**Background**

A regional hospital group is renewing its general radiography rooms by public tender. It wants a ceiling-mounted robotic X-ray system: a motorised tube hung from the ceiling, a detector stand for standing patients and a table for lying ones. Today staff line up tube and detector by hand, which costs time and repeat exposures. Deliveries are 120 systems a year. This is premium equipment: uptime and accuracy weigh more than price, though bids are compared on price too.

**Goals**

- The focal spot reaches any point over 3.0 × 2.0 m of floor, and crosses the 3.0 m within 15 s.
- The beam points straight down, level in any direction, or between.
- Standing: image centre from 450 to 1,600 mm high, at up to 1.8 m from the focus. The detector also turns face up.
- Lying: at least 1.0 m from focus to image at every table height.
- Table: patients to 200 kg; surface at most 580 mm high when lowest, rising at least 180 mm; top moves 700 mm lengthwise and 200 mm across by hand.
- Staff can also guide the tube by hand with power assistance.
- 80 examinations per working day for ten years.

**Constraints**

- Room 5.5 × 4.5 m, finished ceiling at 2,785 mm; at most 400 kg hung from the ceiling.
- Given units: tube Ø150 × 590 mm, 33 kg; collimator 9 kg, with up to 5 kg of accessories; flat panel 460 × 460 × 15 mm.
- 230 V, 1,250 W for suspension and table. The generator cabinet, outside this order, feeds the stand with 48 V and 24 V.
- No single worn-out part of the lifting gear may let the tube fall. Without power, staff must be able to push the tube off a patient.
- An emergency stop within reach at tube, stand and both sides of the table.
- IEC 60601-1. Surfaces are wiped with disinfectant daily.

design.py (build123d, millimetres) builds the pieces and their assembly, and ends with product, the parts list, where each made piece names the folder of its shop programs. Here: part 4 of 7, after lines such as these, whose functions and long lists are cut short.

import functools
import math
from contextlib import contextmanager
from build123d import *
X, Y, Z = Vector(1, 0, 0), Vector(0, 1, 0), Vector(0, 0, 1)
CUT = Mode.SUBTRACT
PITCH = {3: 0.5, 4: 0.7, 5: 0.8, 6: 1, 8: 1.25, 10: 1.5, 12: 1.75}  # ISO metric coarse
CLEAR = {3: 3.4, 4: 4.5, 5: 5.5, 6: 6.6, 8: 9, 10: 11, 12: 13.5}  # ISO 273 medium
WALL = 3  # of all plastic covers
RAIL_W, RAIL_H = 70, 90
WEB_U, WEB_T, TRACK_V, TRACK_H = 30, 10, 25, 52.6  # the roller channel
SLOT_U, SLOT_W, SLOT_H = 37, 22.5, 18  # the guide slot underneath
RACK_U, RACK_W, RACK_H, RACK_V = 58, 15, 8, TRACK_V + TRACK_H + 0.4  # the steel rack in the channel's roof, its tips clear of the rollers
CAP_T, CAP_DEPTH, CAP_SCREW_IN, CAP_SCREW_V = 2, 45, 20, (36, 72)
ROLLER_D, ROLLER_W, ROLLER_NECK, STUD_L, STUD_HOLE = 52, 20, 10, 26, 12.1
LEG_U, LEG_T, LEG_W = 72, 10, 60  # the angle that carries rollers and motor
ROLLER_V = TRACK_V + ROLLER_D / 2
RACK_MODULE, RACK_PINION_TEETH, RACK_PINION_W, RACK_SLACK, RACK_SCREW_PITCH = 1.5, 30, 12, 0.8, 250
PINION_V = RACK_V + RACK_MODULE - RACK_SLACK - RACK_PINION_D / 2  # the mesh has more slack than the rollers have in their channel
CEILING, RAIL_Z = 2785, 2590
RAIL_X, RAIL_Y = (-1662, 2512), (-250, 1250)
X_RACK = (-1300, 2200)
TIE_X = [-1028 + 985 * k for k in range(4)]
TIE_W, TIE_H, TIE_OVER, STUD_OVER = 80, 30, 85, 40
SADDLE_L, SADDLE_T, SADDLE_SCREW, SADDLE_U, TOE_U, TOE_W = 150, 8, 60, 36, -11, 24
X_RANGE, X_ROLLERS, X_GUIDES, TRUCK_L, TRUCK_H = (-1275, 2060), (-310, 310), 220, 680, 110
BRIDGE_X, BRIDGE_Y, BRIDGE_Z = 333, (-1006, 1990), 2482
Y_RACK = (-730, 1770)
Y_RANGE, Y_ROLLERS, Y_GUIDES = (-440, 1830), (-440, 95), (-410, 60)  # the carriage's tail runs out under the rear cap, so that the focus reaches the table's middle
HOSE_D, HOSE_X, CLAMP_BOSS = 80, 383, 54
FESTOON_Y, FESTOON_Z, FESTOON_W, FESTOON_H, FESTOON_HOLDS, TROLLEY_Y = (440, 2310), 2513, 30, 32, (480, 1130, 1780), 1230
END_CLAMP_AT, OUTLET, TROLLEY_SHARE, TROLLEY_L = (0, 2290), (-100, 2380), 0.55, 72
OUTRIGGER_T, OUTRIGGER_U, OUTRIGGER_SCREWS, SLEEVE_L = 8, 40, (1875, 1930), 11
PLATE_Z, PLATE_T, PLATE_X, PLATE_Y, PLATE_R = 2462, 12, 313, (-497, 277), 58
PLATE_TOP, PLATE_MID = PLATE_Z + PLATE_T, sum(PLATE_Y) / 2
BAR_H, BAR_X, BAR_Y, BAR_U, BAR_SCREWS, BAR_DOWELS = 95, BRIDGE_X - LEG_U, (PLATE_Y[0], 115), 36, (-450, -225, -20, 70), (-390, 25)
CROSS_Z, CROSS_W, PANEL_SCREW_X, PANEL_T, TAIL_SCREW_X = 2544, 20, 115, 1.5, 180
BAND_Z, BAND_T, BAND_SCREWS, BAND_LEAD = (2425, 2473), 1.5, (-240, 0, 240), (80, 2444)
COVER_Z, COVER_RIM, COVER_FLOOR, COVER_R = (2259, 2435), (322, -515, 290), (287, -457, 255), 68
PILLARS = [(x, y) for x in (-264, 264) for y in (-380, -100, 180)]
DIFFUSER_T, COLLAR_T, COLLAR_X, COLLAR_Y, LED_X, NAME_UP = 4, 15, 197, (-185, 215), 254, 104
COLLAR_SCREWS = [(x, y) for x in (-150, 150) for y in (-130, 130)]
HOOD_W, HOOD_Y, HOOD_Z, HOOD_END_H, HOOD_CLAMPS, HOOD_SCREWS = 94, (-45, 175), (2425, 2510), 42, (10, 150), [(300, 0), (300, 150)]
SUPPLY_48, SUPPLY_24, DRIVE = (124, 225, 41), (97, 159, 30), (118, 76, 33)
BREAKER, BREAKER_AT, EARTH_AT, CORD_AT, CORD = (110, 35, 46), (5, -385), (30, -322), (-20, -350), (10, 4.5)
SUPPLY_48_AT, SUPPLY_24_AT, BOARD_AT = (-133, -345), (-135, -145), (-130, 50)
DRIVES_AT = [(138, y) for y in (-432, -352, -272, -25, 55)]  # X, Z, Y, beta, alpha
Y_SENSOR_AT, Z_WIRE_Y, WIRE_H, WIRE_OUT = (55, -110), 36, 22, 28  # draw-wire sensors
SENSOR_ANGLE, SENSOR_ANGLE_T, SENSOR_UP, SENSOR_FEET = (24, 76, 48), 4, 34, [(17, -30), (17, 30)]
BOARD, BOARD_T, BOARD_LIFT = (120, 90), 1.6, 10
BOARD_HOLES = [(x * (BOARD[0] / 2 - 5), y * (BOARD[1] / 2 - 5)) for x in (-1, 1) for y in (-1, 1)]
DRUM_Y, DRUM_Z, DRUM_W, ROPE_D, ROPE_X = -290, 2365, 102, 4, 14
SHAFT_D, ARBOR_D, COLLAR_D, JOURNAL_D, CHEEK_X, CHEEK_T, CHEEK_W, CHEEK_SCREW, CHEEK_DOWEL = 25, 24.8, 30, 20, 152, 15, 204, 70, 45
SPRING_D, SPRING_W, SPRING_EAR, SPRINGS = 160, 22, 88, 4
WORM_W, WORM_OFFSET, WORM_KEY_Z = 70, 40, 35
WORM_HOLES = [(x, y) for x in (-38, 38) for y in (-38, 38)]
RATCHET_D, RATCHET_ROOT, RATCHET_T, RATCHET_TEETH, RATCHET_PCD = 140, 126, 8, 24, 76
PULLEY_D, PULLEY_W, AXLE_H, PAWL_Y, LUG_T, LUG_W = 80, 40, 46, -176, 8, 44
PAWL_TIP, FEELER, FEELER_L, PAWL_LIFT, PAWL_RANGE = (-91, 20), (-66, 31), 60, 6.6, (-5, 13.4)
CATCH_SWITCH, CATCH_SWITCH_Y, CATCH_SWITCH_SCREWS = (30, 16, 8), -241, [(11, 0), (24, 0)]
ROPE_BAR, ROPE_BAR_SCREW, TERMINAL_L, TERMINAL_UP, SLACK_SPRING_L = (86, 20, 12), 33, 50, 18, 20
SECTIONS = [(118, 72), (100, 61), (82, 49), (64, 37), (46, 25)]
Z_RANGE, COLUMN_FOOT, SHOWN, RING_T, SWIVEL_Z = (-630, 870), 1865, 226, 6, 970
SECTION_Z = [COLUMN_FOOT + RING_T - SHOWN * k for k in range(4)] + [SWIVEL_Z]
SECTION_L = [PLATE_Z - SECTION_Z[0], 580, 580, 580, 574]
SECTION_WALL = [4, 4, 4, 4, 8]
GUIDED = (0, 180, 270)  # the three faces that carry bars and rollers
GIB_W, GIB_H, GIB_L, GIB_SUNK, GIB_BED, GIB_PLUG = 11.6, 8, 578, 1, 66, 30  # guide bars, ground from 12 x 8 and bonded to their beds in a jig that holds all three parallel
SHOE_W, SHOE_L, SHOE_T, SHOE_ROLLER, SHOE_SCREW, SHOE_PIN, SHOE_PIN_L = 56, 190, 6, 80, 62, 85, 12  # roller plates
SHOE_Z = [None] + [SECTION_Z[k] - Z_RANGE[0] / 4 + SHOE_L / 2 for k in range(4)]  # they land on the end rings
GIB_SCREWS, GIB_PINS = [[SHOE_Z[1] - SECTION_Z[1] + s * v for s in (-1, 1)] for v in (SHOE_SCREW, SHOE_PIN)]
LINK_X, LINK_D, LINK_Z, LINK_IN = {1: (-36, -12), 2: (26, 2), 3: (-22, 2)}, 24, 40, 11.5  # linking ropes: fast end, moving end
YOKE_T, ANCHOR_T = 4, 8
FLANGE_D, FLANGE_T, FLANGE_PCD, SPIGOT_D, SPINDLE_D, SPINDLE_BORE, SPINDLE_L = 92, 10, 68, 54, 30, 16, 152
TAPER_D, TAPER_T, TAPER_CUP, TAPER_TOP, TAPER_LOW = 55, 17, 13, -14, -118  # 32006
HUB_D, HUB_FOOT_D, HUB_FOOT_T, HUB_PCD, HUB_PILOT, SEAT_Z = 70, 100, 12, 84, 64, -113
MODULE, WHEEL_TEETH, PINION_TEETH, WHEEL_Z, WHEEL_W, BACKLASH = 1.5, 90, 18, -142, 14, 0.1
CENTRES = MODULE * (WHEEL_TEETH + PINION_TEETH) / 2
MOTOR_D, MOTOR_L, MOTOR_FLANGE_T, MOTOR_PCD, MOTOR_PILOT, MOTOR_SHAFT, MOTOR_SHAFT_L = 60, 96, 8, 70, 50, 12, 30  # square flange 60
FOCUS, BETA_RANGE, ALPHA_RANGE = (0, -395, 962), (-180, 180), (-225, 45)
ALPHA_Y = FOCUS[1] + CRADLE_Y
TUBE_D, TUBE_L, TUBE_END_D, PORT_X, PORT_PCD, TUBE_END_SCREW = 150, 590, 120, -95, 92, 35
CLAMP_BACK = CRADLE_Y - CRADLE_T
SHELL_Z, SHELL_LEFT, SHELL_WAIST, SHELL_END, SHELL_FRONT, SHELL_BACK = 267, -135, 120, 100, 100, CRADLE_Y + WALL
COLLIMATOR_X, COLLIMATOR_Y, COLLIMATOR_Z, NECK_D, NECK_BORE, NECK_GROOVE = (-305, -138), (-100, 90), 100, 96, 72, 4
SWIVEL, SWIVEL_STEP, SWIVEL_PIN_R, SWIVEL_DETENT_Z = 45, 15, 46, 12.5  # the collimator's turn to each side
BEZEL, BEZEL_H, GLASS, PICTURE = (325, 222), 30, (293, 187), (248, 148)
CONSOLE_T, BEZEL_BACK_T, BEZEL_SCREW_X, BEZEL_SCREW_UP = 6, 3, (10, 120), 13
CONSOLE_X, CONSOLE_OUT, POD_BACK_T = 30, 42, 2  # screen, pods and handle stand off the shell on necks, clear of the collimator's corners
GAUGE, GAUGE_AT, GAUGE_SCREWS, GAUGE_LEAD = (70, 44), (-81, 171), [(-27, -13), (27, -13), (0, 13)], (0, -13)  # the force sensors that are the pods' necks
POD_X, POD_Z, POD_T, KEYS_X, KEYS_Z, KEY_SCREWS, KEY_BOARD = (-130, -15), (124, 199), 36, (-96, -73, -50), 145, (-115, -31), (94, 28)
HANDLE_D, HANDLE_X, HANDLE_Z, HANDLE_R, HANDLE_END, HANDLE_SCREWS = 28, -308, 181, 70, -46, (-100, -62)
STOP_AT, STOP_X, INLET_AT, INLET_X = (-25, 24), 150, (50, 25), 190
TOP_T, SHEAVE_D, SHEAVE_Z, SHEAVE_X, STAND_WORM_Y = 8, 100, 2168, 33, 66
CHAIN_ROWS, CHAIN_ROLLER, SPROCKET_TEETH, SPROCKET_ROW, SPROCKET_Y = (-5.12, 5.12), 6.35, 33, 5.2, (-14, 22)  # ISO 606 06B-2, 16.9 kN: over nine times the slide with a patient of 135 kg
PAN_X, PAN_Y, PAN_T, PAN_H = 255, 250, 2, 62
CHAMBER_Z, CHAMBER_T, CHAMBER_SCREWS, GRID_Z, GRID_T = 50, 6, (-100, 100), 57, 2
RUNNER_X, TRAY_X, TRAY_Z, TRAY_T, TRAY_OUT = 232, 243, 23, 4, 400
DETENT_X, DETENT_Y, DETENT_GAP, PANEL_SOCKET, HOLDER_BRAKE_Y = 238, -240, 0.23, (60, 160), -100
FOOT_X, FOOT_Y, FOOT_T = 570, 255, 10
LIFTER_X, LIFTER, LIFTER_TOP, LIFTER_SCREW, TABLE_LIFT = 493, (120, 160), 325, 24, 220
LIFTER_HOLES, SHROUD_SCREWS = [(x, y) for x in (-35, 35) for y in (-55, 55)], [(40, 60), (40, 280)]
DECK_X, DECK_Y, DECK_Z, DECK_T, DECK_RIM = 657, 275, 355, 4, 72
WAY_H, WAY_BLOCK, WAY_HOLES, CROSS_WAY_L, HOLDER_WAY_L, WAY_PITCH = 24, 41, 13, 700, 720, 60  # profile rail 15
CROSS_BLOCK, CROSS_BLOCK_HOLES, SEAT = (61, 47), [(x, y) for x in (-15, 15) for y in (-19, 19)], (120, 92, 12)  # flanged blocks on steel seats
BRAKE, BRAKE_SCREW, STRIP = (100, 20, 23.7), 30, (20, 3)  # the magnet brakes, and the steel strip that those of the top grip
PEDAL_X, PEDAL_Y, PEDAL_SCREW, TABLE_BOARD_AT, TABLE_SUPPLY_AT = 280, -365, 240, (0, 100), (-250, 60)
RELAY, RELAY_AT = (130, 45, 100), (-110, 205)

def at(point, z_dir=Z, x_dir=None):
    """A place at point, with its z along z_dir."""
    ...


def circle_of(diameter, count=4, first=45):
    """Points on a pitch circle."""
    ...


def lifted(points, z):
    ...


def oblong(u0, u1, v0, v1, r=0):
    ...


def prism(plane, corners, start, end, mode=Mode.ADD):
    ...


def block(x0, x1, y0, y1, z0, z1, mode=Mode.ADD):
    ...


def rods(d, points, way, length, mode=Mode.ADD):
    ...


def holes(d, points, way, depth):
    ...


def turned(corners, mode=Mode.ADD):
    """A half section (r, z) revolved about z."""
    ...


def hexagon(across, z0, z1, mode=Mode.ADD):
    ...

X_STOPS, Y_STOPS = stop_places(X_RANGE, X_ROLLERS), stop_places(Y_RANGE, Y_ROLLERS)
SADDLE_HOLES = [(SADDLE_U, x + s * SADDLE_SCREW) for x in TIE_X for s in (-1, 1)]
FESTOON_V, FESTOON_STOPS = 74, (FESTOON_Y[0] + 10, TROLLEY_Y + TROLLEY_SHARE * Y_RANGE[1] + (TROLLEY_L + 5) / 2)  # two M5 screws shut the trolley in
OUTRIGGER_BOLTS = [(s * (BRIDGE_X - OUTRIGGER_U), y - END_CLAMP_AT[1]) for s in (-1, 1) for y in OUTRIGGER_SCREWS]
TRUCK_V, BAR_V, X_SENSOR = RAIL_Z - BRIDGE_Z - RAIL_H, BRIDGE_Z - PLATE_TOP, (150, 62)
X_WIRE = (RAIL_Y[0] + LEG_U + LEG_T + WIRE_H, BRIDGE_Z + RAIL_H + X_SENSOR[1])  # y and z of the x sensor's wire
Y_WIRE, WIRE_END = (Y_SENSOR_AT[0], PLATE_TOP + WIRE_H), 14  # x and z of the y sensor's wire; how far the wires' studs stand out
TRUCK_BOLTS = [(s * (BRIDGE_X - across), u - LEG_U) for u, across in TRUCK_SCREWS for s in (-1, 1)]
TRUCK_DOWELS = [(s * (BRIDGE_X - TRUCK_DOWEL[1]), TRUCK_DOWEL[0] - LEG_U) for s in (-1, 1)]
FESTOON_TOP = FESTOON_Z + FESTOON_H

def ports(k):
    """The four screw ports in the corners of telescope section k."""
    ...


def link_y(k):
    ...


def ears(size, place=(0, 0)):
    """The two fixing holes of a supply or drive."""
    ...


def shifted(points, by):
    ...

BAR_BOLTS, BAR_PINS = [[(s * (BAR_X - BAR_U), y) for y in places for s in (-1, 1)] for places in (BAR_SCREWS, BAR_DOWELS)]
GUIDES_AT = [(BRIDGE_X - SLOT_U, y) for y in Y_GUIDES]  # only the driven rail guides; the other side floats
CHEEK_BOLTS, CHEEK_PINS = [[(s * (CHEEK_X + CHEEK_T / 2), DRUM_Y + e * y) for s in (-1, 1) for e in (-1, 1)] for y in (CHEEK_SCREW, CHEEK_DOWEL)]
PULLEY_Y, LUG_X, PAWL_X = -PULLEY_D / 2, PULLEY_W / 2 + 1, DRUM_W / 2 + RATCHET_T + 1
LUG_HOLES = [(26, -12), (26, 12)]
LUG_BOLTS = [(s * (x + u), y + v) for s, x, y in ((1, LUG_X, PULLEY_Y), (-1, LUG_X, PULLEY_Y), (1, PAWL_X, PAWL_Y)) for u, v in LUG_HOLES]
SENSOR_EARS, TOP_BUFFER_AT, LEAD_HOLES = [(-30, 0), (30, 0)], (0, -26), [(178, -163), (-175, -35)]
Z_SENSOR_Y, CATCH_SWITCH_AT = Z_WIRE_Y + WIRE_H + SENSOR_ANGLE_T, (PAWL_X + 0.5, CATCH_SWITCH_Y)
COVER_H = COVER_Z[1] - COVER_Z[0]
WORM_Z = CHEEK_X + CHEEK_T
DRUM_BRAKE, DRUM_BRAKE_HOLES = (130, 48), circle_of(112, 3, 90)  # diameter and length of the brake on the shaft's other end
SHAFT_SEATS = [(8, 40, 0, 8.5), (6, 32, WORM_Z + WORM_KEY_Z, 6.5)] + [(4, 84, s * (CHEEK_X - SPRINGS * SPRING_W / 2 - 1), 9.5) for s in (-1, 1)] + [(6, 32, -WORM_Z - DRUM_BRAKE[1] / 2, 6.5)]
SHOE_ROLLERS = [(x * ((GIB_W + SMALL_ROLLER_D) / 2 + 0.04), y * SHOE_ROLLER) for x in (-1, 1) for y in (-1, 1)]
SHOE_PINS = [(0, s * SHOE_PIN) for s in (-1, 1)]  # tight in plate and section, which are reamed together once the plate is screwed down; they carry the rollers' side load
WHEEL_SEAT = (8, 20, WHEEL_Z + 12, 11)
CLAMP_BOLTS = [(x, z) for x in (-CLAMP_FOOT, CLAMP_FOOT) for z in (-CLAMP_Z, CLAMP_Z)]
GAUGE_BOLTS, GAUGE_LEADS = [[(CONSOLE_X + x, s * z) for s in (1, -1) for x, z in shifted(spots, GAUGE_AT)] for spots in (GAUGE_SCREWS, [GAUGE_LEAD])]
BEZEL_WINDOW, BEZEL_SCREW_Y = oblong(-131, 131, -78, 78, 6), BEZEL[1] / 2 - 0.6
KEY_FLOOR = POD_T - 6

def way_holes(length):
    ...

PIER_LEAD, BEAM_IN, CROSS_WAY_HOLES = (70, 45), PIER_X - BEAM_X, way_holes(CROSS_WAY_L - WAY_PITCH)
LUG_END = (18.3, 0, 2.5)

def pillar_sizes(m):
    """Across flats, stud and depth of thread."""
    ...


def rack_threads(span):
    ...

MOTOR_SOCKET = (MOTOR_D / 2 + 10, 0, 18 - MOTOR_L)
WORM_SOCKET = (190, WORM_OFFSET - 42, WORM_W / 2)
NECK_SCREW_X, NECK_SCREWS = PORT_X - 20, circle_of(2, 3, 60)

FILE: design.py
def make_mushroom(d, depth, high):
    with BuildPart() as part:
        turned([(0, -depth), (d / 2, -depth), (d / 2, 0), (d / 2 + 3.75, 0), (d / 2 + 3.75, high - 12), (20, high - 12), (20, high, 5), (0, high)])
    return part.part


def make_knob():
    with BuildPart() as part:
        turned([(0, -8), (2, -8), (2, 0), (11, 0), (16, 8), (16, 24, 5), (0, 24)])
    return part.part


def make_glide_screw():
    with BuildPart() as part:
        rods(8, [(0, 0, 0)], Z, 16)
        hexagon(4, 12, 16, CUT)
    return part.part


def make_sprocket():
    """Its chain runs about z = 0."""
    low, high = SPROCKET_Y
    with BuildPart() as part:
        with BuildSketch(*[Plane.XY.offset(z - SPROCKET_ROW / 2) for z in CHAIN_ROWS]):
            Circle(SHEAVE_D / 2 + 2.2)
            with PolarLocations(SHEAVE_D / 2 + 3, SPROCKET_TEETH):
                SlotCenterToCenter(6, CHAIN_ROLLER + 0.2, mode=CUT)
        extrude(amount=SPROCKET_ROW)
        turned([(JOURNAL_D / 2, low), (22, low), (22, high), (JOURNAL_D / 2 + 1, high), (JOURNAL_D / 2, high - 1)])
        holes(JOURNAL_D, [(0, 0, low)], Z, high - low)
        block(-3, 3, 0, 12.8, low, high, CUT)
    return part.part


def make_chain_bolt():
    """The chain's end link is pinned to its head."""
    with BuildPart() as part:
        turned([(0, -20), (6, -20), (6, 0), (12, 0), (12, 6), (0, 6)])
        prism(Plane.XZ, [(-5, 6), (5, 6), (5, 26, 4), (-5, 26, 4)], -8, 8)
        holes(3.3, [(0, -8, 21)], Y, 16)
    return part.part


def make_chain_eye():
    """Hangs on the slide's stud, along z; the chain's end link is pinned to its tongue."""
    with BuildPart() as part:
        rods(30, [(0, 0, 0)], Z, 8)
        block(-8, 8, 0, 28, 0, 8)
        holes(16.2, [(0, 0, 0)], Z, 8)
        holes(3.3, [(-8, 23, 4)], X, 16)
    return part.part

def make_keypad():
    """Up, down, and tilt both ways."""
    with BuildPart() as part:
        prism(Plane.XY, oblong(-28, 28, -32, 32, 6), 0, 3)
        rods(18, [(x, y, 3) for x in (-13, 13) for y in (-15, 15)], Z, 1)
    return part.part


def make_rope_stud():
    with BuildPart() as part:
        turned([(0, -STUD_L), (6, -STUD_L), (6, 0), (8, 0), (8, 24), (12, 24), (12, 30), (0, 30)])
        hexagon(8, 25, 30, CUT)
    return part.part


def make_plate(x, y, t, r):
    """A flat bought part: panel, carbon face, table top or sheet."""
    with BuildPart() as part:
        prism(Plane.XY, oblong(-x / 2, x / 2, -y / 2, y / 2, r), 0, t)
    return part.part


def make_grid():
    """In a slide-in frame, whose grip meets the runners' ends."""
    with BuildPart() as part:
        block(-TRAY_X, TRAY_X, -PAN_Y, PAN_Y - 15, 0, GRID_T)
        block(-TRAY_X, TRAY_X, -PAN_Y - 8, -PAN_Y, 0, 7)
        prism(Plane.XY, oblong(-60, 60, -PAN_Y - 38, -PAN_Y - 2, 5), 0, 4)
    return part.part


def make_chamber():
    with BuildPart() as part:
        prism(Plane.XY, oblong(-RUNNER_X, RUNNER_X, -220, 220, 5), 0, CHAMBER_T)
        for s in (-1, 1):
            holes(3, [(s * RUNNER_X, y, CHAMBER_T / 2) for y in CHAMBER_SCREWS], -s * X, 9)
    return part.part


def make_stud_knob(d, high, m, stud):
    """A thumb screw, push button or buffer; its shoulder lies on z = 0."""
    with BuildPart() as part:
        turned([(0, -stud), (m / 2, -stud), (m / 2, 0), (d / 2, 0), (d / 2, high, 1), (0, high)])
    return part.part


def way_section(play):
    w, n = 7.5 + play, 6 + play
    return [(-w, -play), (w, -play), (w, 6), (n, 7.5), (n, 9), (w, 10.5), (w, 12.5 + play), (-w, 12.5 + play), (-w, 10.5), (-n, 9), (-n, 7.5), (-w, 6)]


def make_way(length):
    with BuildPart() as part:
        prism(Plane.YZ, way_section(0), -length / 2, length / 2)
        holes(CLEAR[4], [(x, 0, 0) for x in way_holes(length)], Z, 13)
        holes(7.5, [(x, 0, 7.2) for x in way_holes(length)], Z, 6)
    return part.part


def make_way_block():
    with BuildPart() as part:
        block(-WAY_BLOCK / 2, WAY_BLOCK / 2, -17, 17, 4.5, WAY_H)
        prism(Plane.YZ, way_section(0.05), -WAY_BLOCK, WAY_BLOCK, CUT)
        holes(4, [(0, s * WAY_HOLES, WAY_H) for s in (-1, 1)], -Z, 8)
    return part.part


def make_cross_way():
    """Tapped from its back."""
    with BuildPart() as part:
        prism(Plane.YZ, way_section(0), -CROSS_WAY_L / 2, CROSS_WAY_L / 2)
        holes(5, [(x, 0, 0) for x in CROSS_WAY_HOLES], Z, 8)
    return part.part


def make_cross_block():
    x, y = (size / 2 for size in CROSS_BLOCK)
    with BuildPart() as part:
        block(-x, x, -y, y, 4.5, WAY_H)
        prism(Plane.YZ, way_section(0.05), -x, x, CUT)
        holes(5, lifted(CROSS_BLOCK_HOLES, WAY_H), -Z, 11)
    return part.part


def make_safety_relay():
    """On a piece of mounting rail, with its terminals on the shoulders."""
    x, y = RELAY[0] / 2, RELAY[1] / 2
    with BuildPart() as part:
        block(-x, x, -17.5, 17.5, 0, 2)
        block(15 - x, x - 15, -y, y, 0, RELAY[2] - 25)
        block(-25, 25, -y, y, 0, RELAY[2])
        holes(CLEAR[4], lifted(ears(RELAY), 0), Z, 2)
    return part.part


def make_lifter_case():
    with BuildPart() as part:
        x, y = LIFTER[0] / 2, LIFTER[1] / 2
        prism(Plane.XY, oblong(-x, x, -y, y, 12), FOOT_T, LIFTER_TOP)
        prism(Plane.XY, oblong(7.9 - x, x - 7.9, 7.9 - y, y - 7.9, 5), FOOT_T + 18, LIFTER_TOP, CUT)
        rods(LIFTER_SCREW, [(0, 0, FOOT_T)], Z, LIFTER_TOP - FOOT_T)  # its lead screw
        holes(8, lifted(LIFTER_HOLES, FOOT_T), Z, 16)
        holes(5, [(x, s * v, z) for v, z in SHROUD_SCREWS for s in (-1, 1)], -X, 7.5)
    return part.part


def make_lifter_sleeve():
    """The middle stage rises half as far as the ram, so each stays over 180 in the one below."""
    with BuildPart() as part:
        x, y = LIFTER[0] / 2 - 8, LIFTER[1] / 2 - 8
        prism(Plane.XY, oblong(-x, x, -y, y, 5), FOOT_T + 18, LIFTER_TOP + 8)
        prism(Plane.XY, oblong(5.9 - x, x - 5.9, 5.9 - y, y - 5.9, 5), FOOT_T + 18, LIFTER_TOP + 8, CUT)
    return part.part


def make_lifter_ram():
    with BuildPart() as part:
        x, y = LIFTER[0] / 2 - 14, LIFTER[1] / 2 - 14
        prism(Plane.XY, oblong(-x, x, -y, y, 5), FOOT_T + 18, DECK_Z - DECK_T)
        holes(LIFTER_SCREW + 0.1, [(0, 0, FOOT_T)], Z, LIFTER_TOP)
        holes(8, lifted(LIFTER_HOLES, DECK_Z - DECK_T), -Z, 20)
    return part.part


def make_bar_brake():
    """Its back lies on z = 0."""
    with BuildPart() as part:
        prism(Plane.XY, oblong(-BRAKE[0] / 2, BRAKE[0] / 2, -BRAKE[1] / 2, BRAKE[1] / 2, 2), 0, BRAKE[2])
        holes(6, [(s * BRAKE_SCREW, 0, 0) for s in (-1, 1)], Z, 14)
    return part.part


def make_pedal_bar():
    with BuildPart() as part:
        prism(Plane.XY, oblong(-PEDAL_X, PEDAL_X, PEDAL_Y, -FOOT_Y - 0.5, 15), 0, 14)
        block(-PEDAL_X + 15, PEDAL_X - 15, -FOOT_Y - 20, -FOOT_Y + 40, FOOT_T, FOOT_T + 4)
        for k in range(4):
            x = 8 - PEDAL_X + k * 137
            prism(Plane.YZ, [(PEDAL_Y + 6, 14), (-FOOT_Y - 12, 14), (-FOOT_Y - 12, 30, 4), (PEDAL_Y + 6, 22, 4)], x, x + 133)
        holes(CLEAR[6], [(s * PEDAL_SCREW, -FOOT_Y + 28, FOOT_T) for s in (-1, 1)], Z, 4)
    return part.part


# Layout: every piece is put in its place, on its body, in the order of assembly
PLACES, BODIES, JOINS, STANDARD = {}, {"room": []}, [], {}
BENCH = [{"body": "room", "frame": Location(), "steps": []}]
MOTORS, AXLES, PLUGS, PAIRS, DETENTS = {}, {}, {}, {}, []  # case and shaft; a point on the axis; where a lead ends; copies that mesh or meet
O = Location()


def here(point):
    """A point of the present frame, in the room."""
    return [round(c, 2) for c in (BENCH[-1]["frame"] * Pos(*point)).position]


def heading(way):
    frame = BENCH[-1]["frame"]
    return [round(c, 4) for c in (frame * Pos(*Vector(way).normalized())).position - frame.position]


def step(names, way, travel):
    steps = BENCH[-1]["steps"]
    steps.append({"put": names, "from": heading(way), "travel": travel} if steps else {"put": names})


@contextmanager
def fitting(body=None, frame=O, group=None, way=Z, travel=30):
    """Work on another body or in another frame; a group is built aside and then comes from way, in that frame."""
    outer = BENCH[-1]
    BENCH.append({"body": body or outer["body"], "frame": outer["frame"] * frame, "steps": [] if group else outer["steps"]})
    yield
    if group:
        steps, BENCH[-1]["steps"] = BENCH[-1]["steps"], outer["steps"]
        first, name = not outer["steps"], f"{group} {sum(map(len, PLACES.values()))}"
        outer["steps"] += [{"group": name, "steps": steps}, {"put": ["@" + name]} if first else {"put": ["@" + name], "from": heading(way), "travel": travel}]
    BENCH.pop()


def placed(piece, place=O, body=None):
    PLACES.setdefault(piece, []).append(BENCH[-1]["frame"] * place)
    name = f"{piece}-{len(PLACES[piece])}"
    BODIES.setdefault(body or BENCH[-1]["body"], []).append(name)
    return name


def put(piece, place=O, way=Z, travel=30, on=None, by=None):
    """One copy; on and by name what it is joined to, and how."""
    name = placed(piece, place)
    step([name], way, travel)
    if on:
        JOINS.append([name, on, by])
    return name


def put_all(piece, places, way=Z, travel=30):
    names = [placed(piece, place) for place in places]
    step(names, way, travel)
    return names


def put_unit(parts, way=Z, travel=30):
    """The parts (piece, place, body) of one bought unit."""
    names = [placed(*part) for part in parts]
    step(names, way, travel)
    return names


def screwed(piece, points, way, travel):
    """Threaded pieces whose shanks point along way."""
    return put_all(piece, [at(p, -Vector(way)) for p in points], -Vector(way), travel)


def screws(kind, m, length, points, way, reach=2):
    standard = {"Cap": "ISO4762 M", "Button": "ISO7380 M", "Sunk": "ISO10642 M", "Set": "ISO4026 M", "Tapping": "TAPPING "}[kind]
    piece = f"{kind} screw {'' if kind == 'Tapping' else 'M'}{m}x{length}"
    STANDARD[piece] = {"bought": f"{standard}{m}x{length}", "finish": "zinc steel"}
    return screwed(piece, points, way, length + reach)


def thread(d, start, end, male=False, pitch=None):
    return {"male": male, "d": d, "pitch": pitch or PITCH[d], "from": [round(c, 2) for c in start], "to": [round(c, 2) for c in end]}


def stud(d, length):
    return [thread(d, (0, 0, 0), (0, 0, -length), True)]


def sockets(d, points, way, depth):
    return [thread(d, p, Vector(p) + Vector(way) * depth) for p in points]


def pillars(m, length, points, way):
    across, stud_l, deep = pillar_sizes(m)
    piece = f"Pillar M{m}x{length}"
    STANDARD[piece] = {"bought": f"hexagon standoff M{m} x {length}, male and female", "material": "steel", "finish": "zinc steel", "grams": round(across ** 2 * length * 0.0068, 1),
                       "threads": stud(m, stud_l) + sockets(m, [(0, 0, length)], -Z, deep)}
    return screwed(piece, points, way, stud_l + 2)


def turn(angle):
    return Rot(0, 0, angle)


FLIP = at((0, 0, 0), -Z, -X)
SIDES = ((1, O), (-1, turn(180)))


def electronics(piece, size, places):
    names = put_all(piece, [Pos(*p, 0) for p in places])
    screws("Button", 4, 10, [(*p, 2) for place in places for p in ears(size, place)], -Z)
    return names


def control_board(place):
    spots = shifted(BOARD_HOLES, place)
    pillars(3, BOARD_LIFT, lifted(spots, 0), -Z)
    put("Control board", Pos(*place, BOARD_LIFT))
    screws("Button", 3, 6, lifted(spots, BOARD_LIFT + BOARD_T), -Z)


def wire_sensor(place):
    with fitting(frame=place):
        put("Draw-wire sensor")
        screws("Cap", 4, 12, lifted(SENSOR_EARS, 3), -Z)


def stop_button(piece, place, wall, travel):
    with fitting(frame=place):
        put(piece, O, Z, travel)
        put(f"{piece} nut", Pos(0, 0, -wall) * FLIP, -Z, travel - wall)


def earth_lug(name, place, length):
    """A ring terminal on a toothed washer, under a screw of its own; its seat and thread are masked from the coat."""
    with fitting(frame=place):
        put("Toothed washer")
    with fitting(frame=place * Pos(0, 0, 0.5)):
        put("Earth lug")
        screws("Button", 4, length, [(0, 0, 0.8)], -Z)
        PLUGS[f"{name} earth"] = [here(LUG_END), here(Vector(LUG_END) + X * 15)]


def dowels(piece, points, way):
    """Pressed in from way up to points, where they end flush."""
    JOINS.extend([name, piece, "press"] for name in put_all("Dowel", [at(p, way) for p in points], way, 14))


def link_terminal(k, z, t):
    """Two nuts set the fast end of linking rope k in a plate that lies on z."""
    with fitting(frame=Pos(LINK_X[k][0], link_y(k), z)):
        with fitting(group="link end"):
            put("Link terminal", Pos(0, 0, t + 5))
            put("Nut M3", Pos(0, 0, t), Z, 8)
        put("Nut M3", FLIP, -Z, 24)


def wire_end(place, wall=0):
    """The stud of a sensor's wire, which leaves along z: between two nuts in a wall, or screwed in and locked by one."""
    with fitting(frame=place):
        with fitting(group="wire end", travel=CAP_DEPTH + 15):  # from outside the end pans
            put("Wire end", Pos(0, 0, WIRE_END))
            put("Nut M3", O, Z, WIRE_END + 2)
        if wall:
            put("Nut M3", Pos(0, 0, -wall) * FLIP, -Z, 8)


def cord_clamps(spots):
    put_all("Cord clamp", [Pos(*p, 0) for p in spots])
    screws("Button", 4, 10, lifted(spots, 2), -Z)


def grommets(piece, places, sheet, way=Z):
    for place in places:
        put(piece, place, way, 16, sheet, "snap")


def nutted(piece, points, way, wall, nut="Locking nut M12", travel=STUD_L + 2):
    """Studs through a wall, with a self-locking nut behind it."""
    names = screwed(piece, points, way, travel)
    put_all(nut, [at(Vector(p) + way * wall, way) for p in points], way, travel - wall)
    return names


def gear_motor(piece, rotor):
    """Its face lies on z = 0, behind a wall; it is screwed on from its own side."""
    PLUGS[rotor] = here(MOTOR_SOCKET)
    unit = put_unit([(piece, O, None), (f"{piece} shaft", O, rotor)], -Z, 35)
    screws("Cap", 5, 16, lifted(circle_of(MOTOR_PCD), -MOTOR_FLANGE_T), Z)
    return unit


def fit_rack(piece, span, start):
    """Screwed to the roof of its rail, from start along that; its lengths are set to a pitch gauge, their backs dry, and the screws tightened to 2.5 N m."""
    with fitting(frame=Pos(0, 0, start)):
        put(piece, O, -Y, 10)
        screws("Button", 4, 8, [(u, RAIL_H, z) for u, _, z in rack_threads(span)], -Y)


def rack_drive(axis, rail_v, x=0):
    with fitting(frame=at((x, LEG_T, rail_v + PINION_V), -Y)):
        MOTORS[axis] = gear_motor("Travel motor", f"{axis} pinion")
        with fitting(f"{axis} pinion"):
            PAIRS[axis] = put("Rack pinion", Pos(0, 0, LEG_U + LEG_T - RACK_U - RACK_PINION_W / 2), Z, 20, MOTORS[axis][1], "glue")  # keyed, with retaining compound
        AXLES[f"{axis} pinion"] = here((0, 0, 0))


def track_rollers(rail_v, places):
    return nutted("Track roller", [(x, 0, rail_v + ROLLER_V) for x in places], Y, LEG_T)


def taper_bearings(hub, inner):
    for place, way in ((Pos(0, 0, TAPER_TOP - TAPER_T), Z), (Pos(0, 0, TAPER_LOW + TAPER_T) * FLIP, -Z)):
        cup, cone = put_unit([("Taper cup", place, None), ("Taper cone", place, inner)], way)
        JOINS.append([cup, hub, "press"])


def joint_housing(joint, inner, hub_length):
    """Hub, bearings and motor of a rotary joint, on their wall."""
    with fitting(group="hub"):
        taper_bearings(put("Joint hub"), inner)
    screws("Cap", 6, hub_length, lifted(circle_of(HUB_PCD), SEAT_Z + HUB_FOOT_T), -Z)
    with fitting(frame=at((0, CENTRES, SEAT_Z), -Z, Y)):
        MOTORS[joint] = gear_motor("Gear motor", f"{joint} pinion")
        AXLES[f"{joint} pinion"] = here((0, 0, 0))


def joint_spindle(length):
    put("Spindle", O, -Z, 10)
    screws("Sunk", 8, length, lifted(circle_of(FLANGE_PCD), -FLANGE_T), Z)


def joint_gears(joint, inner):
    with fitting(inner):
        put("Key 8x7x20", at((0, WHEEL_SEAT[3], WHEEL_SEAT[2]), Y, Z), Y, 6)
        wheel = put("Gear wheel", Pos(0, 0, WHEEL_Z), -Z, 36)
        put("Lock nut", Pos(0, 0, WHEEL_Z) * FLIP, -Z, 12)
    with fitting(f"{joint} pinion"):
        PAIRS[joint] = [put("Pinion", at((0, CENTRES, SEAT_Z - MOTOR_SHAFT_L + WHEEL_W + 2), -Z, Y), -Z, 18, MOTORS[joint][1], "glue"), wheel]  # keyed, with retaining compound


def worm_motor(joint, rotor, length):
    PLUGS[rotor] = here(WORM_SOCKET)
    MOTORS[joint] = put_unit([("Worm motor", O, None), ("Worm sleeve", O, rotor)], Z, WORM_W + 5)
    screws("Cap", 6, length, lifted(WORM_HOLES, WORM_W), -Z)


def shaft_end():
    """Washer and screw draw a shaft into the worm gear's sleeve."""
    put("End washer", Pos(0, 0, WORM_W - 1))
    screws("Button", 6, 14, [(0, 0, WORM_W + 3)], -Z)


def key(piece, seat):
    return put(piece, at((0, seat[3], seat[2]), Y, Z), Y, 8)


CEILING_RAILS = {"Front rail": at((RAIL_X[0], RAIL_Y[0], RAIL_Z), X, Y), "Rear rail": at((RAIL_X[1], RAIL_Y[1], RAIL_Z), -X, -Y)}
BRIDGE_RAILS = {"Left bridge rail": at((-BRIDGE_X, BRIDGE_Y[1], BRIDGE_Z), -Y, X), "Right bridge rail": at((BRIDGE_X, BRIDGE_Y[0], BRIDGE_Z), Y, -X)}
RAIL_MID, TIE_Z = sum(RAIL_Y) / 2, RAIL_Z + RAIL_H + SADDLE_T


def end_pans(piece, places, span):
    for place in places:
        with fitting(frame=place):
            put(piece, O, -Z, 50)
            for s in (-1, 1):
                screws("Button", 6, 8, [(s * (span / 2 + CAP_T), v - RAIL_H / 2, 2 * CAP_T + CAP_SCREW_IN) for v in CAP_SCREW_V], -s * X)


def fit_ceiling():
    spots = [(x, y + s * STUD_OVER) for x in TIE_X for s, y in zip((-1, 1), RAIL_Y)]
    put_all("Ceiling stud", [Pos(*p, CEILING) for p in spots])
    put_all("Ceiling rose", [Pos(*p, CEILING - 5) for p in spots], -Z, 115)
    for z in (CEILING - 15.8, TIE_Z + TIE_H):
        put_all("Nut M12", [Pos(*p, z) for p in spots], -Z, 110)
    for x in TIE_X:
        with fitting(group="tie", way=-Z, travel=60):
            tie = put("Cross tie", Pos(x, RAIL_MID, TIE_Z))
            for y, (s, side) in zip(RAIL_Y, SIDES):
                put("Saddle", Pos(x, y, TIE_Z - SADDLE_T) * side, -Z, 10, tie, "weld")
                put("Tie spacer", Pos(x, y - s * STUD_OVER, TIE_Z + 3), -s * Y, 60, tie, "weld")
    put_all("Nut M12", [Pos(*p, TIE_Z - 10.8) for p in spots], -Z, 20)
    for (piece, place), y, (s, side) in zip(CEILING_RAILS.items(), RAIL_Y, SIDES):
        with fitting(frame=place, group="rail", way=-Y):
            rail_copy = put(piece)
            if s < 0:
                fit_rack("Long rack", X_RACK, RAIL_X[1] - X_RACK[1])
        screws("Cap", 8, 20, [(x, y + s * u, TIE_Z) for u, x in SADDLE_HOLES], -Z)
        put_all("Toe clamp", [at((x - s * SADDLE_L / 2, y, RAIL_Z + RAIL_H), s * X, s * Y) for x in TIE_X], -s * Y, 6)
        screws("Cap", 8, 20, [(x, y + s * TOE_U, RAIL_Z + RAIL_H - 12) for u, x in SADDLE_HOLES], Z)
    put("Hose outlet", Pos(*OUTLET, CEILING), -Z)


def fit_bridge():
    with fitting("bridge", group="bridge", way=-X, travel=2100):
        for y, (s, side) in zip(RAIL_Y, SIDES):
            with fitting(frame=Pos(0, y + s * LEG_U, BRIDGE_Z + RAIL_H) * side, group="truck", travel=5):
                dowels(put("Truck"), lifted(TRUCK_DOWELS, LEG_T), -Z)
                if s < 0:  # only the driven rail guides, so the rails needn't be parallel to a tenth
                    screwed("Guide roller", [(e * X_GUIDES, SLOT_U - LEG_U, LEG_T) for e in (-1, 1)], -Z, 12)
                    rack_drive("x", TRUCK_V)
                else:
                    wire_sensor(at((X_SENSOR[0], LEG_T, X_SENSOR[1]), Y, -Z))
            if s > 0:
                for piece, place in BRIDGE_RAILS.items():
                    with fitting(frame=place, group="rail", way=-Y):
                        rail_copy = put(piece)
                        if piece.startswith("Right"):
                            fit_rack("Short rack", Y_RACK, Y_RACK[0] - BRIDGE_Y[0])
            screws("Cap", 6, 20, [(x, y + s * (LEG_U + v), BRIDGE_Z + RAIL_H + LEG_T) for x, v in TRUCK_BOLTS], -Z)
            with fitting(frame=Pos(0, y + s * LEG_U, BRIDGE_Z + RAIL_H) * side):
                PAIRS["x rollers"] = track_rollers(TRUCK_V, X_ROLLERS)
        with fitting(group="festoon", way=X, travel=40):
            put("Festoon rail", at((HOSE_X, FESTOON_Y[0], FESTOON_Z), Y, -X))
            put_all("Festoon bracket", [Pos(BRIDGE_X, y, FESTOON_TOP) for y in FESTOON_HOLDS])
            screws("Button", 5, 10, [(HOSE_X, y, FESTOON_TOP + 4) for y in FESTOON_HOLDS], -Z)
        screws("Button", 6, 10, [(BRIDGE_X + 4, y, BRIDGE_Z + FESTOON_V) for y in FESTOON_HOLDS], -X)
        with fitting("trolley", Pos(HOSE_X, TROLLEY_Y, FESTOON_Z), "trolley", Y, 1150):
            put("Hose trolley")
            put("Hose clamp", Pos(0, 0, -5), -Z, 12)
        PAIRS["trolley stops"] = screws("Cap", 5, 25, [(HOSE_X, y, FESTOON_TOP) for y in FESTOON_STOPS], -Z)
    for y, (s, side) in zip(RAIL_Y, SIDES):
        PAIRS["x buffers"] = screwed("Buffer", [(x, y + s * WEB_U, RAIL_Z + ROLLER_V) for x in X_STOPS], -s * Y, 50)
    end_pans("Rail end bar", [at((x - s * 2 * CAP_T, RAIL_MID, RAIL_Z + RAIL_H / 2), s * X, s * Y) for s, x in zip((1, -1), RAIL_X)], RAIL_Y[1] - RAIL_Y[0])
    wire_end(at((RAIL_X[1] + CAP_T, *X_WIRE), -X), CAP_T)


END_CLAMP = (*END_CLAMP_AT, BRIDGE_Z + RAIL_H + SLEEVE_L)


def close_bridge():
    with fitting("bridge"):
        for s in (-1, 1):
            PAIRS["y buffers"] = screwed("Buffer", [(s * (BRIDGE_X - WEB_U), y, BRIDGE_Z + ROLLER_V) for y in Y_STOPS], s * X, 50)
        end_pans("Bridge cap", [at((0, y - s * 2 * CAP_T, BRIDGE_Z + RAIL_H / 2), s * Y, -s * X) for s, y in zip((1, -1), BRIDGE_Y)], 2 * BRIDGE_X)
        wire_end(at((Y_WIRE[0], BRIDGE_Y[1] + CAP_T, Y_WIRE[1]), -Y), CAP_T)
        with fitting(frame=Pos(0, *END_CLAMP[1:])):
            put_all("Spacer sleeve", [Pos(*p, -SLEEVE_L) for p in OUTRIGGER_BOLTS])
            with fitting(group="outrigger"):
                put("Outrigger")
                put("Hose clamp", Pos(END_CLAMP[0], 0, 0), -Z)
                screws("Cap", 8, 16, [(END_CLAMP[0], 0, OUTRIGGER_T)], -Z)
            screws("Cap", 6, 30, lifted(OUTRIGGER_BOLTS, OUTRIGGER_T), -Z)


STAGES = ["carriage", "stage b", "stage c", "stage d", "column"]


def fit_section(k):
    """Section k with its guide bars inside and its roller plates outside."""
    a, letter = SECTIONS[k][0], "abcde"[k]
    tube = put(f"Section {letter}")
    for angle in GUIDED:
        with fitting(frame=turn(angle)):
            if k < 4:
                bar = put("Guide bar", Pos(a - SECTION_WALL[k] + GIB_SUNK, 0, 0), -X, 10, tube, "glue")
                JOINS.append([put("Bar plug", at((a - 0.5, 0, GIB_PLUG), -X), X, 12, tube, "press"), bar, "glue"])
            if k == 0:
                screws("Button", 6, 10, [(a, 0, z) for z in GIB_SCREWS], -X)
                continue
            with fitting(frame=at((a, 0, SHOE_Z[k] - SECTION_Z[k]), X, Y)):
                with fitting(group="roller plate", travel=10):
                    PAIRS[f"plate {letter}"] = put("Roller plate")
                    nutted("Small roller", lifted(SHOE_ROLLERS, SHOE_T), -Z, SHOE_T, "Thin nut M6", 12)
                screws("Sunk", 6, 16 if k < 4 else 14, [(0, s * SHOE_SCREW, SHOE_T) for s in (-1, 1)], -Z)
                for pin in put_all("Plate pin", [Pos(*p, SHOE_T - SHOE_PIN_L) for p in SHOE_PINS], Z, 14):
                    JOINS.extend([pin, piece, "press"] for piece in (PAIRS[f"plate {letter}"], tube))
    if k in LINK_X:
        screwed("Link pulley", [(sum(LINK_X[k]) / 2, a - SECTION_WALL[k] - 2, LINK_Z)], Y, 8)


def fit_rope_ends():
    """The main rope is fast between two nuts. The safety rope is set until its upper nut is about to lift: it carries only the 40 N of a spring, until that is pressed shut."""
    t = ROPE_BAR[2]
    with fitting(frame=Pos(0, 0, SECTION_L[4] + ANCHOR_T)):
        with fitting(group="rope ends", travel=40):
            put("Rope bar")
            for x, under in ((ROPE_X, 0), (-ROPE_X, SLACK_SPRING_L)):
                with fitting(group="rope end", travel=40):
                    put("Rope terminal", Pos(x, 0, TERMINAL_UP))
                    put("Thin nut M8", Pos(x, 0, t), -Z, 45)
                if under:
                    put("Slack spring", Pos(x, 0, -under), -Z, 35)
                put("Locking nut M8", Pos(x, 0, -under) * FLIP, -Z, 35)
        screws("Cap", 8, 20, [(s * ROPE_BAR_SCREW, 0, t) for s in (-1, 1)], -Z)


def fit_telescope():
    with fitting(group="telescope", way=-Z, travel=60):
        for k in (4, 3, 2, 1, 0):
            with fitting(STAGES[k], Pos(0, 0, SECTION_Z[k])):
                with fitting(group="section", way=-Z, travel=SECTION_Z[k] + SECTION_L[k] - SWIVEL_Z + 20):
                    fit_section(k)
                if k == 4:
                    put("Rope anchor", Pos(0, 0, SECTION_L[k]))
                    screws("Sunk", 8, 25, lifted(ports(k), SECTION_L[k] + ANCHOR_T), -Z)
                    fit_rope_ends()
                    wire_end(Pos(0, Z_WIRE_Y, SECTION_L[k] + ANCHOR_T))
                elif k:
                    with fitting(group="yoke"):
                        put(f"Yoke {'abcd'[k]}", Pos(0, 0, SECTION_L[k]))
                        if k + 1 in LINK_X:
                            link_terminal(k + 1, SECTION_L[k], YOKE_T)
                    screws("Button", 6, 20, lifted(ports(k)[:2], SECTION_L[k] + YOKE_T), -Z)
        for k, letter in enumerate("abcd"):
            with fitting(STAGES[k], Pos(0, 0, SECTION_Z[k] - RING_T)):
                put(f"End ring {letter}", O, -Z, SECTION_Z[k] - SWIVEL_Z + 10)
                screws("Sunk", 6, 20, lifted(ports(k), 0), Z)
    screws("Sunk", 6, 30, lifted(ports(0), PLATE_TOP), -Z)


def ball_bearing(size, place, outer, inner, seat, way):
    rings = put_unit([(f"Bearing {size} outer ring", place, outer), (f"Bearing {size} inner ring", place, inner)], way, 15)
    JOINS.append([rings[0], seat, "press"])
    return rings[1]


HOIST = at((0, DRUM_Y, DRUM_Z), X, Y)
AXLE_Z, PAWL_Z = PLATE_TOP + AXLE_H, PLATE_Z - AXLE_H


def fit_hoist():
    with fitting(frame=Pos(PAWL_X, PAWL_Y, 0)):
        with fitting(group="pawl", way=-Z, travel=70):
            put("Axle lug", at((0, 0, PLATE_Z), -Z))
            with fitting("pawl", at((-RATCHET_T - 1, 0, PAWL_Z), X, Y) * turn(-PAWL_LIFT), "lever", -Z):
                put("Feeler pin", Pos(*FEELER, RATCHET_T - FEELER_L), -Z, 10, put("Pawl"), "press")
            screwed("Shoulder screw 10x10", [(0, 0, PAWL_Z)], X, 25)
        screws("Cap", 6, 20, lifted(LUG_HOLES, PLATE_Z - LUG_T), Z)
    with fitting(frame=at((*CATCH_SWITCH_AT, PLATE_Z), -Z)):
        put("Catch switch")
        screws("Button", 3, 16, lifted(CATCH_SWITCH_SCREWS, CATCH_SWITCH[2]), -Z)
    with fitting(frame=HOIST, group="hoist", way=-Y, travel=60):
        with fitting("drum"):
            shaft = put("Drum shaft")
            key("Key 8x7x40", SHAFT_SEATS[0])
            put("Rope drum", O, Z, 290, shaft, "press")
            put("Ratchet", Pos(0, 0, DRUM_W / 2), Z, 190)
            screws("Sunk", 6, 20, lifted(circle_of(RATCHET_PCD, 3, 30), DRUM_W / 2 + RATCHET_T), -Z)
        for side in (O, FLIP):
            with fitting(frame=side * Pos(0, 0, CHEEK_X), group="spring pack", travel=180):
                JOINS.append([ball_bearing(6004, O, None, "drum", put("Hoist cheek"), -Z), shaft, "press"])
                for k in range(SPRINGS):  # all wound the same way round the shaft
                    put("Balance spring", Pos(0, 0, -k * SPRING_W) * (FLIP if side is O else Pos(0, 0, -SPRING_W)), -Z, 10)
                screws("Cap", 6, 100, [(s * SPRING_EAR, 0, -SPRINGS * SPRING_W) for s in (-1, 1)], Z)
        with fitting("drum"):
            put("Shaft spacer", Pos(0, 0, CHEEK_X + 12), Z, 75)
            for seat in (SHAFT_SEATS[1], SHAFT_SEATS[-1]):
                key("Key 6x6x32", seat)
        with fitting(frame=Pos(0, 0, WORM_Z)):
            worm_motor("z", "drum", 80)
            with fitting("drum"):
                shaft_end()
        with fitting(frame=FLIP * Pos(0, 0, WORM_Z)):
            hub = put_unit([("Drum brake", O, None), ("Brake hub", O, "drum")], Z, 55)[1]
            JOINS.append([hub, shaft, "glue"])  # keyed, with retaining compound
            screws("Cap", 6, 60, lifted(DRUM_BRAKE_HOLES, DRUM_BRAKE[1]), -Z)
    screws("Sunk", 8, 30, lifted(CHEEK_BOLTS, PLATE_TOP), -Z)
    with fitting(frame=Pos(0, PULLEY_Y, PLATE_TOP), group="pulley"):
        put("Axle lug", Pos(LUG_X, 0, 0))
        with fitting(frame=at((0, 0, AXLE_H), X)):
            put("Axle shim", Pos(0, 0, PULLEY_W / 2), -Z, 5)
            with fitting("pulley", group="wheel", way=-Z):
                wheel = put("Rope pulley")
                ball_bearing(6000, Pos(0, 0, PULLEY_W / 2 - 8), None, "carriage", wheel, Z)
                with fitting("carriage"):
                    put("Axle spacer", Pos(0, 0, 8 - PULLEY_W / 2), -Z, 15)
                ball_bearing(6000, Pos(0, 0, -PULLEY_W / 2), None, "carriage", wheel, -Z)
            put("Axle shim", Pos(0, 0, -LUG_X), -Z, 5)
        put("Axle support", turn(180) * Pos(LUG_X, 0, 0), -X, 10)
        screwed("Shoulder screw 10x50", [(LUG_X, 0, AXLE_H)], X, 65)
    screws("Cap", 6, 20, lifted(LUG_BOLTS[:4], PLATE_TOP + LUG_T), -Z)

def fit_carriage():
    with fitting("carriage", group="carriage", way=-Y, travel=1330):
        plate = put("Carriage plate", Pos(0, 0, PLATE_Z))
        grommets("Plate grommet", [Pos(*p, PLATE_Z) for p in LEAD_HOLES], plate)
        dowels(plate, lifted(BAR_PINS, PLATE_Z), Z)
        dowels(plate, lifted(CHEEK_PINS, PLATE_TOP), -Z)
        link_terminal(1, PLATE_Z, PLATE_T)
        PAIRS["top buffer"] = screwed("Buffer", [(*TOP_BUFFER_AT, PLATE_Z)], Z, 12)[0]
        fit_hoist()
        fit_telescope()
        with fitting(frame=Pos(0, 0, PLATE_TOP)):
            screwed("Guide roller", lifted(GUIDES_AT, 0), -Z, 12)
            earth_lug("carriage", Pos(*EARTH_AT, 0), 10)
            cord_clamps([CORD_AT])
            electronics("Breaker", BREAKER, [BREAKER_AT])
            electronics("Supply 48 V", SUPPLY_48, [SUPPLY_48_AT])
            electronics("Supply 24 V", SUPPLY_24, [SUPPLY_24_AT])
            electronics("Servo drive", DRIVE, DRIVES_AT)
            control_board(BOARD_AT)
            with fitting(frame=Pos(0, Z_SENSOR_Y, 0) * turn(-90)):
                with fitting(group="height sensor"):
                    put("Sensor bracket")
                    wire_sensor(at((SENSOR_ANGLE_T, 0, SENSOR_UP), X, Y))
                screws("Button", 4, 12, lifted(SENSOR_FEET, SENSOR_ANGLE_T), -Z)
            wire_sensor(Pos(*Y_SENSOR_AT, 0) * turn(180))
        for (s, side), piece in zip(SIDES[::-1], ("Left roller bar", "Roller bar")):
            with fitting(frame=Pos(s * BAR_X, 0, PLATE_TOP) * side * turn(90)):
                with fitting(group="roller bar", travel=100):
                    put(piece)
                    PAIRS["y rollers"] = track_rollers(BAR_V, [s * y for y in Y_ROLLERS])
                    if s > 0:
                        rack_drive("y", BAR_V, PLATE_MID)
                screws("Cap", 8, 20, [(s * y, BAR_U, LEG_T) for y in BAR_SCREWS], -Z)
        with fitting(frame=Pos(0, PLATE_Y[0], CROSS_Z)):
            put("Cross bar", Pos(0, CROSS_W / 2, 0), -Y)
            for e in (-1, 1):
                screws("Sunk", 6, 20, [(e * BAR_X, CROSS_W / 2, 0)], -e * X)
            put("Carriage panel", O, -Y, 40)
            screws("Button", 4, 10, [(e * PANEL_SCREW_X, -PANEL_T, 0) for e in (-1, 1)], Y)
        put("Tail band", at((0, PLATE_Y[1], BAND_Z[0]), Y, -X), Y)
        screws("Button", 4, 10, [(e * TAIL_SCREW_X, PLATE_Y[1] + BAND_T, PLATE_Z + PLATE_T / 2) for e in (-1, 1)], -Y)
        for s, side in SIDES:
            with fitting(frame=Pos(0, PLATE_MID, 0) * side):
                with fitting(group="band", way=X, travel=70):
                    put("Band grommet", at((PLATE_X, BAND_LEAD[0] - PLATE_MID, BAND_LEAD[1]), X), X, 8, put("Band", Pos(0, 0, BAND_Z[0])), "snap")
                screws("Button", 4, 10, [(PLATE_X + BAND_T, y, PLATE_Z + PLATE_T / 2) for y in BAND_SCREWS], -X)
        with fitting(group="hood", way=X, travel=60):
            hood = put("Hose hood", Pos(0, 0, PLATE_TOP))
            for y in (HOOD_Y[0] + 2, HOOD_Y[1]):
                put("Hood end", at((HOSE_X, y, HOOD_Z[1] - 2), -Y), -Z, 10, hood, "weld")
            put_all("Hose clamp", [Pos(HOSE_X, y, HOOD_Z[1] - 2) for y in HOOD_CLAMPS], -Z)
            screws("Button", 8, 12, [(HOSE_X, y, HOOD_Z[1]) for y in HOOD_CLAMPS], -Z)
        screws("Button", 5, 10, lifted(HOOD_SCREWS, PLATE_TOP + 2), -Z)


def cover_carriage():
    floor, slope = COVER_Z[0] + WALL, Vector(0, COVER_RIM[1] - COVER_FLOOR[1], COVER_H).normalized()
    with fitting("carriage"):
        pillars(6, PLATE_Z - floor, lifted(PILLARS, PLATE_Z), Z)
        with fitting(group="cover", way=-Z, travel=1500):
            cover = put("Carriage cover", Pos(0, 0, COVER_Z[1]) * FLIP)
            for s in (-1, 1):
                put("LED strip", Pos(s * LED_X, PILLARS[1][1], floor), Z, 10, cover, "glue")
            put("Name plate", at(Vector(0, COVER_FLOOR[1], COVER_Z[0]) + slope * NAME_UP, X.cross(slope)), -Y, 10, cover, "glue")
        with fitting(group="light", way=-Z, travel=1300):
            put("Diffuser", Pos(0, 0, COVER_Z[0] - DIFFUSER_T))
            put("Collar", Pos(0, 0, COVER_Z[0] - DIFFUSER_T - COLLAR_T), -Z)
            screws("Button", 4, 12, lifted(COLLAR_SCREWS, COVER_Z[0]), -Z)
        put_all("Nylon washer", [Pos(*p, COVER_Z[0] - DIFFUSER_T - 1.6) for p in PILLARS], -Z)
        screws("Button", 6, 16, lifted(PILLARS, COVER_Z[0] - DIFFUSER_T - 1.6), Z)


BETA, ALPHA, CONSOLE = at((0, 0, SWIVEL_Z), Z, -X), at((0, ALPHA_Y, FOCUS[2]), -Y, X), at((0, -SHELL_FRONT, 0), -Y, X)


def fit_console():
    """Front shell with plate, handle, pods, bezel and stop button; z points out of the head."""
    with fitting(group="console", travel=60):
        shell_copy = put("Front shell", CONSOLE.inverse())
        with fitting(frame=CONSOLE.inverse(), group="stop", way=X):
            JOINS.append([put("Stop guard"), shell_copy, "glue"])
            stop_button("Stop button", at((STOP_X, *STOP_AT), X), WALL, 30)
        plate = put("Console plate", Pos(0, 0, -WALL - CONSOLE_T), -Z, 20)
        with fitting(frame=Pos(CONSOLE_X, 0, CONSOLE_OUT), group="handle", travel=10):
            put("Head handle", Pos(0, 0, POD_T / 2))
            for s, piece in ((1, "Upper pod"), (-1, "Lower pod")):
                with fitting(group="pod", way=X, travel=95):
                    put(piece)
                    put("Key strip", Pos(0, s * KEYS_Z, POD_T - WALL), -Z, 45)
                    put("Key board", Pos(KEYS_X[1], s * KEYS_Z, KEY_FLOOR - 6 - BOARD_T), -Z, 30)
                    screws("Tapping", 2.9, 9.5, [(x, s * KEYS_Z, KEY_FLOOR - 6 - BOARD_T) for x in KEY_SCREWS], Z)
                put("Pod back", at((0, 0, -POD_BACK_T * (s > 0)), s * Z), -Z)
                put("Force sensor", Pos(GAUGE_AT[0], s * GAUGE_AT[1], -CONSOLE_OUT) * turn(90 - s * 90), -Z)
                screws("Cap", 5, 20, [(x, s * HANDLE_Z, -POD_BACK_T - 7) for x in HANDLE_SCREWS], Z, 36)
        screws("Cap", 5, 20, lifted(GAUGE_BOLTS, -WALL - CONSOLE_T), Z)
        for name in put_all("Spacer sleeve", [Pos(*p, CLAMP_BACK - SHELL_FRONT) for p in CLAMP_BOLTS], -Z, 10):
            JOINS.append([name, plate, "glue"])
    with fitting(group="screen neck"):
        neck = put("Screen neck")
        JOINS.extend([name, neck, "glue"] for name in put_all("Long sleeve", [Pos(*p, 0) for p in CLAMP_BOLTS], Z, 45))
    with fitting(frame=Pos(CONSOLE_X, 0, CONSOLE_OUT)):
        with fitting(group="bezel back"):
            grommets("Bezel grommet", [Pos(-CONSOLE_X, 0, 0)], put("Bezel back"))
        screws("Cap", 6, 75, lifted(shifted(CLAMP_BOLTS, (-CONSOLE_X, 0)), BEZEL_BACK_T), -Z)
        with fitting(group="bezel"):
            bezel = put("Bezel")
            JOINS.append([put_unit([(piece, Pos(0, 0, BEZEL_H), None) for piece in ("Screen", "Display")])[0], bezel, "glue"])
        for s in (-1, 1):
            screws("Sunk", 3, 8, [(x, s * BEZEL_SCREW_Y, BEZEL_SCREW_UP) for x in BEZEL_SCREW_X], -s * Y)


def fit_collimator():
    with fitting(frame=at((PORT_X, 0, 0), -X)):
        with fitting(group="port ring"):
            ring = put("Port ring")
            put("Swivel pin", Pos(-SWIVEL_PIN_R, 0, 0), Z, 10, ring, "press")
        screws("Sunk", 6, 20, lifted(circle_of(PORT_PCD), 8), -Z)
    with fitting("collimator"):
        put("Switch frame", O, -X, 10, put("Collimator", O, -X), "glue")
        for y, z in NECK_SCREWS:  # their tips stay 0.3 off the groove's floor
            screws("Set", 6, 16, [Vector(NECK_SCREW_X, 0, 0) + Vector(0, y, z) * (NECK_BORE / 2 - NECK_GROOVE + 16.3)], (0, -y, -z))
    detent("collimator", at((PORT_X - SWIVEL_DETENT_Z, NECK_BORE / 2 - 0.05 + DETENT_GAP, 0), Y), ring, 20)
